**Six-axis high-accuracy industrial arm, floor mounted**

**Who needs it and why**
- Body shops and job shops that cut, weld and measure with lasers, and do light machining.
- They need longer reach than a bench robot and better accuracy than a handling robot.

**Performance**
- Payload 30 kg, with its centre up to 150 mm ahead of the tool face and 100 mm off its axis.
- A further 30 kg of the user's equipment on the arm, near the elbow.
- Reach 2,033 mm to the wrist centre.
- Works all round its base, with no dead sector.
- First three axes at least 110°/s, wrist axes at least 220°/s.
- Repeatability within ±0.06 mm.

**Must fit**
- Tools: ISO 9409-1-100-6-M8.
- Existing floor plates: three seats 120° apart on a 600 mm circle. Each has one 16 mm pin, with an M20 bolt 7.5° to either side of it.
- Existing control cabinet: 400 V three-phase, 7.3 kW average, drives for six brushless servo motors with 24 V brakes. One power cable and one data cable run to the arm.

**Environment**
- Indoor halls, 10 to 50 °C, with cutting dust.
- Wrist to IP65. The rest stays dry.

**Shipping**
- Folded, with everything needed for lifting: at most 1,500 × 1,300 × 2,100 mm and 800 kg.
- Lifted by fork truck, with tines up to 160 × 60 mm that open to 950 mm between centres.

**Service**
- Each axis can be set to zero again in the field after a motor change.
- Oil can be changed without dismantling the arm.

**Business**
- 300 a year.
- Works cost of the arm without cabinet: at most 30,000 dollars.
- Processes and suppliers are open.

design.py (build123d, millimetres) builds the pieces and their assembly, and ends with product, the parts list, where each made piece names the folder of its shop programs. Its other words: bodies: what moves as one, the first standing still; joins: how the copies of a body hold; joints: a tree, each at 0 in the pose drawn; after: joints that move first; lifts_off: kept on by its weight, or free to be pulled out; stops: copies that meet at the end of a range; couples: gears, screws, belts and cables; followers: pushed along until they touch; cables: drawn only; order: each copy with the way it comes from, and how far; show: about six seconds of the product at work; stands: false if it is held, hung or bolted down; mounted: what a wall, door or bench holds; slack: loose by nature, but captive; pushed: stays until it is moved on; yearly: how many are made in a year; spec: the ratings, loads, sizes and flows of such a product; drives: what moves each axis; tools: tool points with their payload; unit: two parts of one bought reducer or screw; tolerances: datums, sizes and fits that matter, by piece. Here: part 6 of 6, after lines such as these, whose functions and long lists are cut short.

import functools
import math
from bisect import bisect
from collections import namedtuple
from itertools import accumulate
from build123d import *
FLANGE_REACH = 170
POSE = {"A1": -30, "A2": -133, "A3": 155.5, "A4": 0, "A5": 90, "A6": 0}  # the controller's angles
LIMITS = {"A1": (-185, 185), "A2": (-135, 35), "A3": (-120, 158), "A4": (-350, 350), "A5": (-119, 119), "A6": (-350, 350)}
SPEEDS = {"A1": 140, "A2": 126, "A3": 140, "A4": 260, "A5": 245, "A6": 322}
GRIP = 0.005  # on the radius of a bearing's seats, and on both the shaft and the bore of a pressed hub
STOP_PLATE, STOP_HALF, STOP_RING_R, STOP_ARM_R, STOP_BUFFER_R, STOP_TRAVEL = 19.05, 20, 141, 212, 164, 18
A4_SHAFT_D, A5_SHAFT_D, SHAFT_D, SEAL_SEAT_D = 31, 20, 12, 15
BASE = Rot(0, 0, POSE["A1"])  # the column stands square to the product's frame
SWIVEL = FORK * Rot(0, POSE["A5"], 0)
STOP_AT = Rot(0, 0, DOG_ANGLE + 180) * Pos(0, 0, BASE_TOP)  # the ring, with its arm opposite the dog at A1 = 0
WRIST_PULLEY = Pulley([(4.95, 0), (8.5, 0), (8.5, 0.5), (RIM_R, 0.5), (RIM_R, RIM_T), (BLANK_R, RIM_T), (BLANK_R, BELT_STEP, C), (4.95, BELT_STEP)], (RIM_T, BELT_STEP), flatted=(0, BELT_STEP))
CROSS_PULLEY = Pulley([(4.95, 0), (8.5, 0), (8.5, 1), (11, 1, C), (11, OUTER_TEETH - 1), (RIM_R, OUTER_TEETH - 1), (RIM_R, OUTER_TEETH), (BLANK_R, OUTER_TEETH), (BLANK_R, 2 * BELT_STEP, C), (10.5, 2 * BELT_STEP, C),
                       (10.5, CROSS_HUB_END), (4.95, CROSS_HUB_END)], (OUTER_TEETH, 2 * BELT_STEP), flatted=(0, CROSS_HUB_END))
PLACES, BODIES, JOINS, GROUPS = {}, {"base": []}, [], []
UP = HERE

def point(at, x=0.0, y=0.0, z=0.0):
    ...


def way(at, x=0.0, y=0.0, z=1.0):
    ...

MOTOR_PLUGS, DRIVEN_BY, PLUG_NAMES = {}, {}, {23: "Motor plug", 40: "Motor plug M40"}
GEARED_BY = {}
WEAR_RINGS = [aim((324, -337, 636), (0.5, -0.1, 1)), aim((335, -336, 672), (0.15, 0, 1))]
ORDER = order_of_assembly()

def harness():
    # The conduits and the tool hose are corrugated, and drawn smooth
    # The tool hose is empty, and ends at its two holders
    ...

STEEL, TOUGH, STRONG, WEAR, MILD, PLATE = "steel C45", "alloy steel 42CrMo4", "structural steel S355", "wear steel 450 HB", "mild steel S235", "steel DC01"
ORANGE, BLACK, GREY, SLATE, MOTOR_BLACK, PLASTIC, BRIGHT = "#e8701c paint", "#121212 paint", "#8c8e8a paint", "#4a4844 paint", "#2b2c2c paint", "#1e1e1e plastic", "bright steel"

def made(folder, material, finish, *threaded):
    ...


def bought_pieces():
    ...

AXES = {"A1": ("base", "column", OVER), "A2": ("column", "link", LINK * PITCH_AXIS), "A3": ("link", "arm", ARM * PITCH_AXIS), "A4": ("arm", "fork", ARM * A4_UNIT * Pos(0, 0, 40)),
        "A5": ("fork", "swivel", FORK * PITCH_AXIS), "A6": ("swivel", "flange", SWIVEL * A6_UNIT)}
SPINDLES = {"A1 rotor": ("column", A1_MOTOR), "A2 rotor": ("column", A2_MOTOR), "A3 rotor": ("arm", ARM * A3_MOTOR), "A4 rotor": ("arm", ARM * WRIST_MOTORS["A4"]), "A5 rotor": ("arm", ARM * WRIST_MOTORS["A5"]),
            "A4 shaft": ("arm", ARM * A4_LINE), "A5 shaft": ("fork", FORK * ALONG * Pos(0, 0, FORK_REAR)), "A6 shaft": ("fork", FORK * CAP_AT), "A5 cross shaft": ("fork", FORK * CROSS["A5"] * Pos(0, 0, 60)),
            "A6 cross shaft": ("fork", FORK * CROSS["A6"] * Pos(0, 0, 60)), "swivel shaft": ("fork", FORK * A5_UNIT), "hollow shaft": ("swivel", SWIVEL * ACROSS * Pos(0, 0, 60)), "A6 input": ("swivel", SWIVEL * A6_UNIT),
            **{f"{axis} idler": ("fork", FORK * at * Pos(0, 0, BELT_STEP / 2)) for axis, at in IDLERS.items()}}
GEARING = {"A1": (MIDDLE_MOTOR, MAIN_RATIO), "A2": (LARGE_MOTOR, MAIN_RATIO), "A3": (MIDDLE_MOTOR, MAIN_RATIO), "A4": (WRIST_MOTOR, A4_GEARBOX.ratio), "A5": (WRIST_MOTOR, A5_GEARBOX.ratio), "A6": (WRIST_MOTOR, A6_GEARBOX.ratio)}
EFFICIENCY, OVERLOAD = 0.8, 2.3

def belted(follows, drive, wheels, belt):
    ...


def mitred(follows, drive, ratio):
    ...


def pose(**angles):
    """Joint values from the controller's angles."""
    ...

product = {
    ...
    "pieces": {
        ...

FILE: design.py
        "A5 shaft": made("a5_shaft", STEEL, BRIGHT),
        "A6 shaft": made("a6_shaft", STEEL, BRIGHT),
        "Cross shaft": made("cross_shaft", STEEL, BRIGHT),
        "Short cross shaft": made("short_cross_shaft", STEEL, BRIGHT),
        "Swivel shaft": made("swivel_shaft", STEEL, BRIGHT),
        **bought_pieces(),
    },
    "bodies": BODIES,
    "joins": JOINS,
    "joints": [*({"name": axis, "type": "hinge", "on": on, "moves": moves, "at": point(at), "axis": way(at), "range": [end - POSE[axis] for end in LIMITS[axis]],
                  **({"after": pose(A3=-45)} if axis == "A2" else {})} for axis, (on, moves, at) in AXES.items()),
               *({"name": body, "type": "hinge", "on": on, "moves": body, "at": point(at), "axis": way(at)} for body, (on, at) in SPINDLES.items()),
               # The stop ring lies by its weight, but can lift only as far as the reducer's case
               {"name": "A1 stop", "type": "hinge", "on": "base", "moves": "A1 stop", "at": point(BASE * STOP_AT, z=STOP_PLATE / 2), "axis": way(UP), "range": [-STOP_TRAVEL, STOP_TRAVEL], "lifts_off": True},
               *({"name": f"wear ring {k + 1}", "type": "hinge", "on": "link", "moves": f"wear ring {k + 1}", "at": point(at), "axis": way(at), "slack": True} for k, at in enumerate(WEAR_RINGS))],
    # A2, A3 and A5 meet their buffers just past the controller's limits
    "stops": [{"joint": "A1 stop", "at": side_of * STOP_TRAVEL, "between": ["Stop ring-1", f"Buffer-{k + 1}"]} for k, side_of in enumerate((1, -1))],
    "followers": [{"joint": "A1 stop", "between": ["Stop ring-1", "Stop dog-1"], "pushed": True}],
    # A4 also turns A5 and A6, and A5 turns A6, by one part in their ratios, which the controller takes out; each couple names its own axis only
    "couples": [*({"follows": shaft, "drive": axis, "ratio": -GEARING[axis][1], "between": GEARED_BY[axis], "unit": True}
                  for axis, shaft in zip(AXES, ("A1 rotor", "A2 rotor", "A3 rotor", "A4 shaft", "swivel shaft", "A6 input"))),
                belted("A4 rotor", "A4 shaft", ("Motor pulley", "A4 pulley"), "Tail belt-1"),
                belted("A5 cross shaft", "swivel shaft", ("Cross pulley", "Wrist pulley"), "A5 wrist belt-1"), mitred("A5 shaft", "A5 cross shaft", 1),
                belted("A5 rotor", "A5 shaft", ("Motor pulley", "A5 pulley"), "Tail belt-2"),
                mitred("hollow shaft", "A6 input", -1), belted("A6 cross shaft", "hollow shaft", ("Wrist pulley", "Hollow shaft"), "A6 wrist belt-1"), mitred("A6 shaft", "A6 cross shaft", -1),
                *({**belted(f"{axis} idler", f"{axis} cross shaft", ("Idler roller", wheel), f"{axis} wrist belt-1"), "crossed": True} for axis, wheel in (("A5", "Cross pulley"), ("A6", "Wrist pulley")))],
    # The motor of A6 turns with A5 as well as with A4
    "drives": [{"joint": axis, "by": DRIVEN_BY[axis], "rated": round(EFFICIENCY * motor.torque * ratio), "peak": round(OVERLOAD * EFFICIENCY * motor.torque * ratio), "speed": SPEEDS[axis], "brake": True,
                **{"A5": {"with": "A4"}, "A6": {"with": "A4"}}.get(axis, {})} for axis, (motor, ratio) in GEARING.items()],
    "tools": [{"on": "Tool flange-1", "at": point(SWIVEL, FLANGE_REACH), "payload_kg": 30}],
    # The main reducers run in oil: that of A1 is filled from above and drained at the foot. The wrist's gears run in grease, and each room has its plugs.
    # The wrist's metal flanges, the boxes' seams and the gauge post's windows get sealant
    # Rails, all from the cabinet, which is left out; it has their fuses, and its safety circuit cuts the drives and lets the brakes close:
    #   6 x three-phase 400 V from the servo drives, 48 A peak for A2, 28 A for A1 and A3, 9 A for A4 to A6: motor socket, loop in the drum, column box, each motor's power plug;
    #   24 V, 6 A for the six brakes: in the same power leads;
    #   24 V, 0.4 A for the resolver board: data socket. The board excites and reads the six resolvers and winding thermistors through the resolver leads.
    #   protective earth: from the motor socket to the stud in the junction box, in the loom to the stud in the column box, from each stud to a screw in its casting,
    #   in the conduit to a screw in the link arm, and in each power lead to its motor; a serrated washer earths each coated cover and lid.
    #   The leads of A1 go from the column box into the well, those of A2 through the thin hose, those of A3 to A6 through the conduit in the link arm.
    "cables": harness(),
    # The broached bores are held close, so that every pulley is tight on its shaft
    "tolerances": {name: {"features": [{"at": [GRIP - SHAFT_D / 2, 0, sum(spec.flatted) / 2], "size": "JS7"}]} for name, spec in (("Wrist pulley", WRIST_PULLEY), ("Cross pulley", CROSS_PULLEY))},
    "order": ORDER,
    "show": [{"move": pose(A2=-90, A3=90, A5=0), "seconds": 1.4},
             {"move": pose(A1=45, A2=-55, A3=85, A4=0, A5=60, A6=90), "seconds": 1.4},
             {"move": pose(A1=-75, A2=-40, A3=20, A4=90, A5=-45, A6=-180), "seconds": 1.8},
             {"move": pose(**POSE), "seconds": 1.8}],
    "stands": False,
    "mounted": ["Base frame-1"],
    "spec": {"grams": 665000 + 25000,
             "volts": 400, "watts": 7300, "mates": [["Tool flange-1", "PCD 100"]]},
}
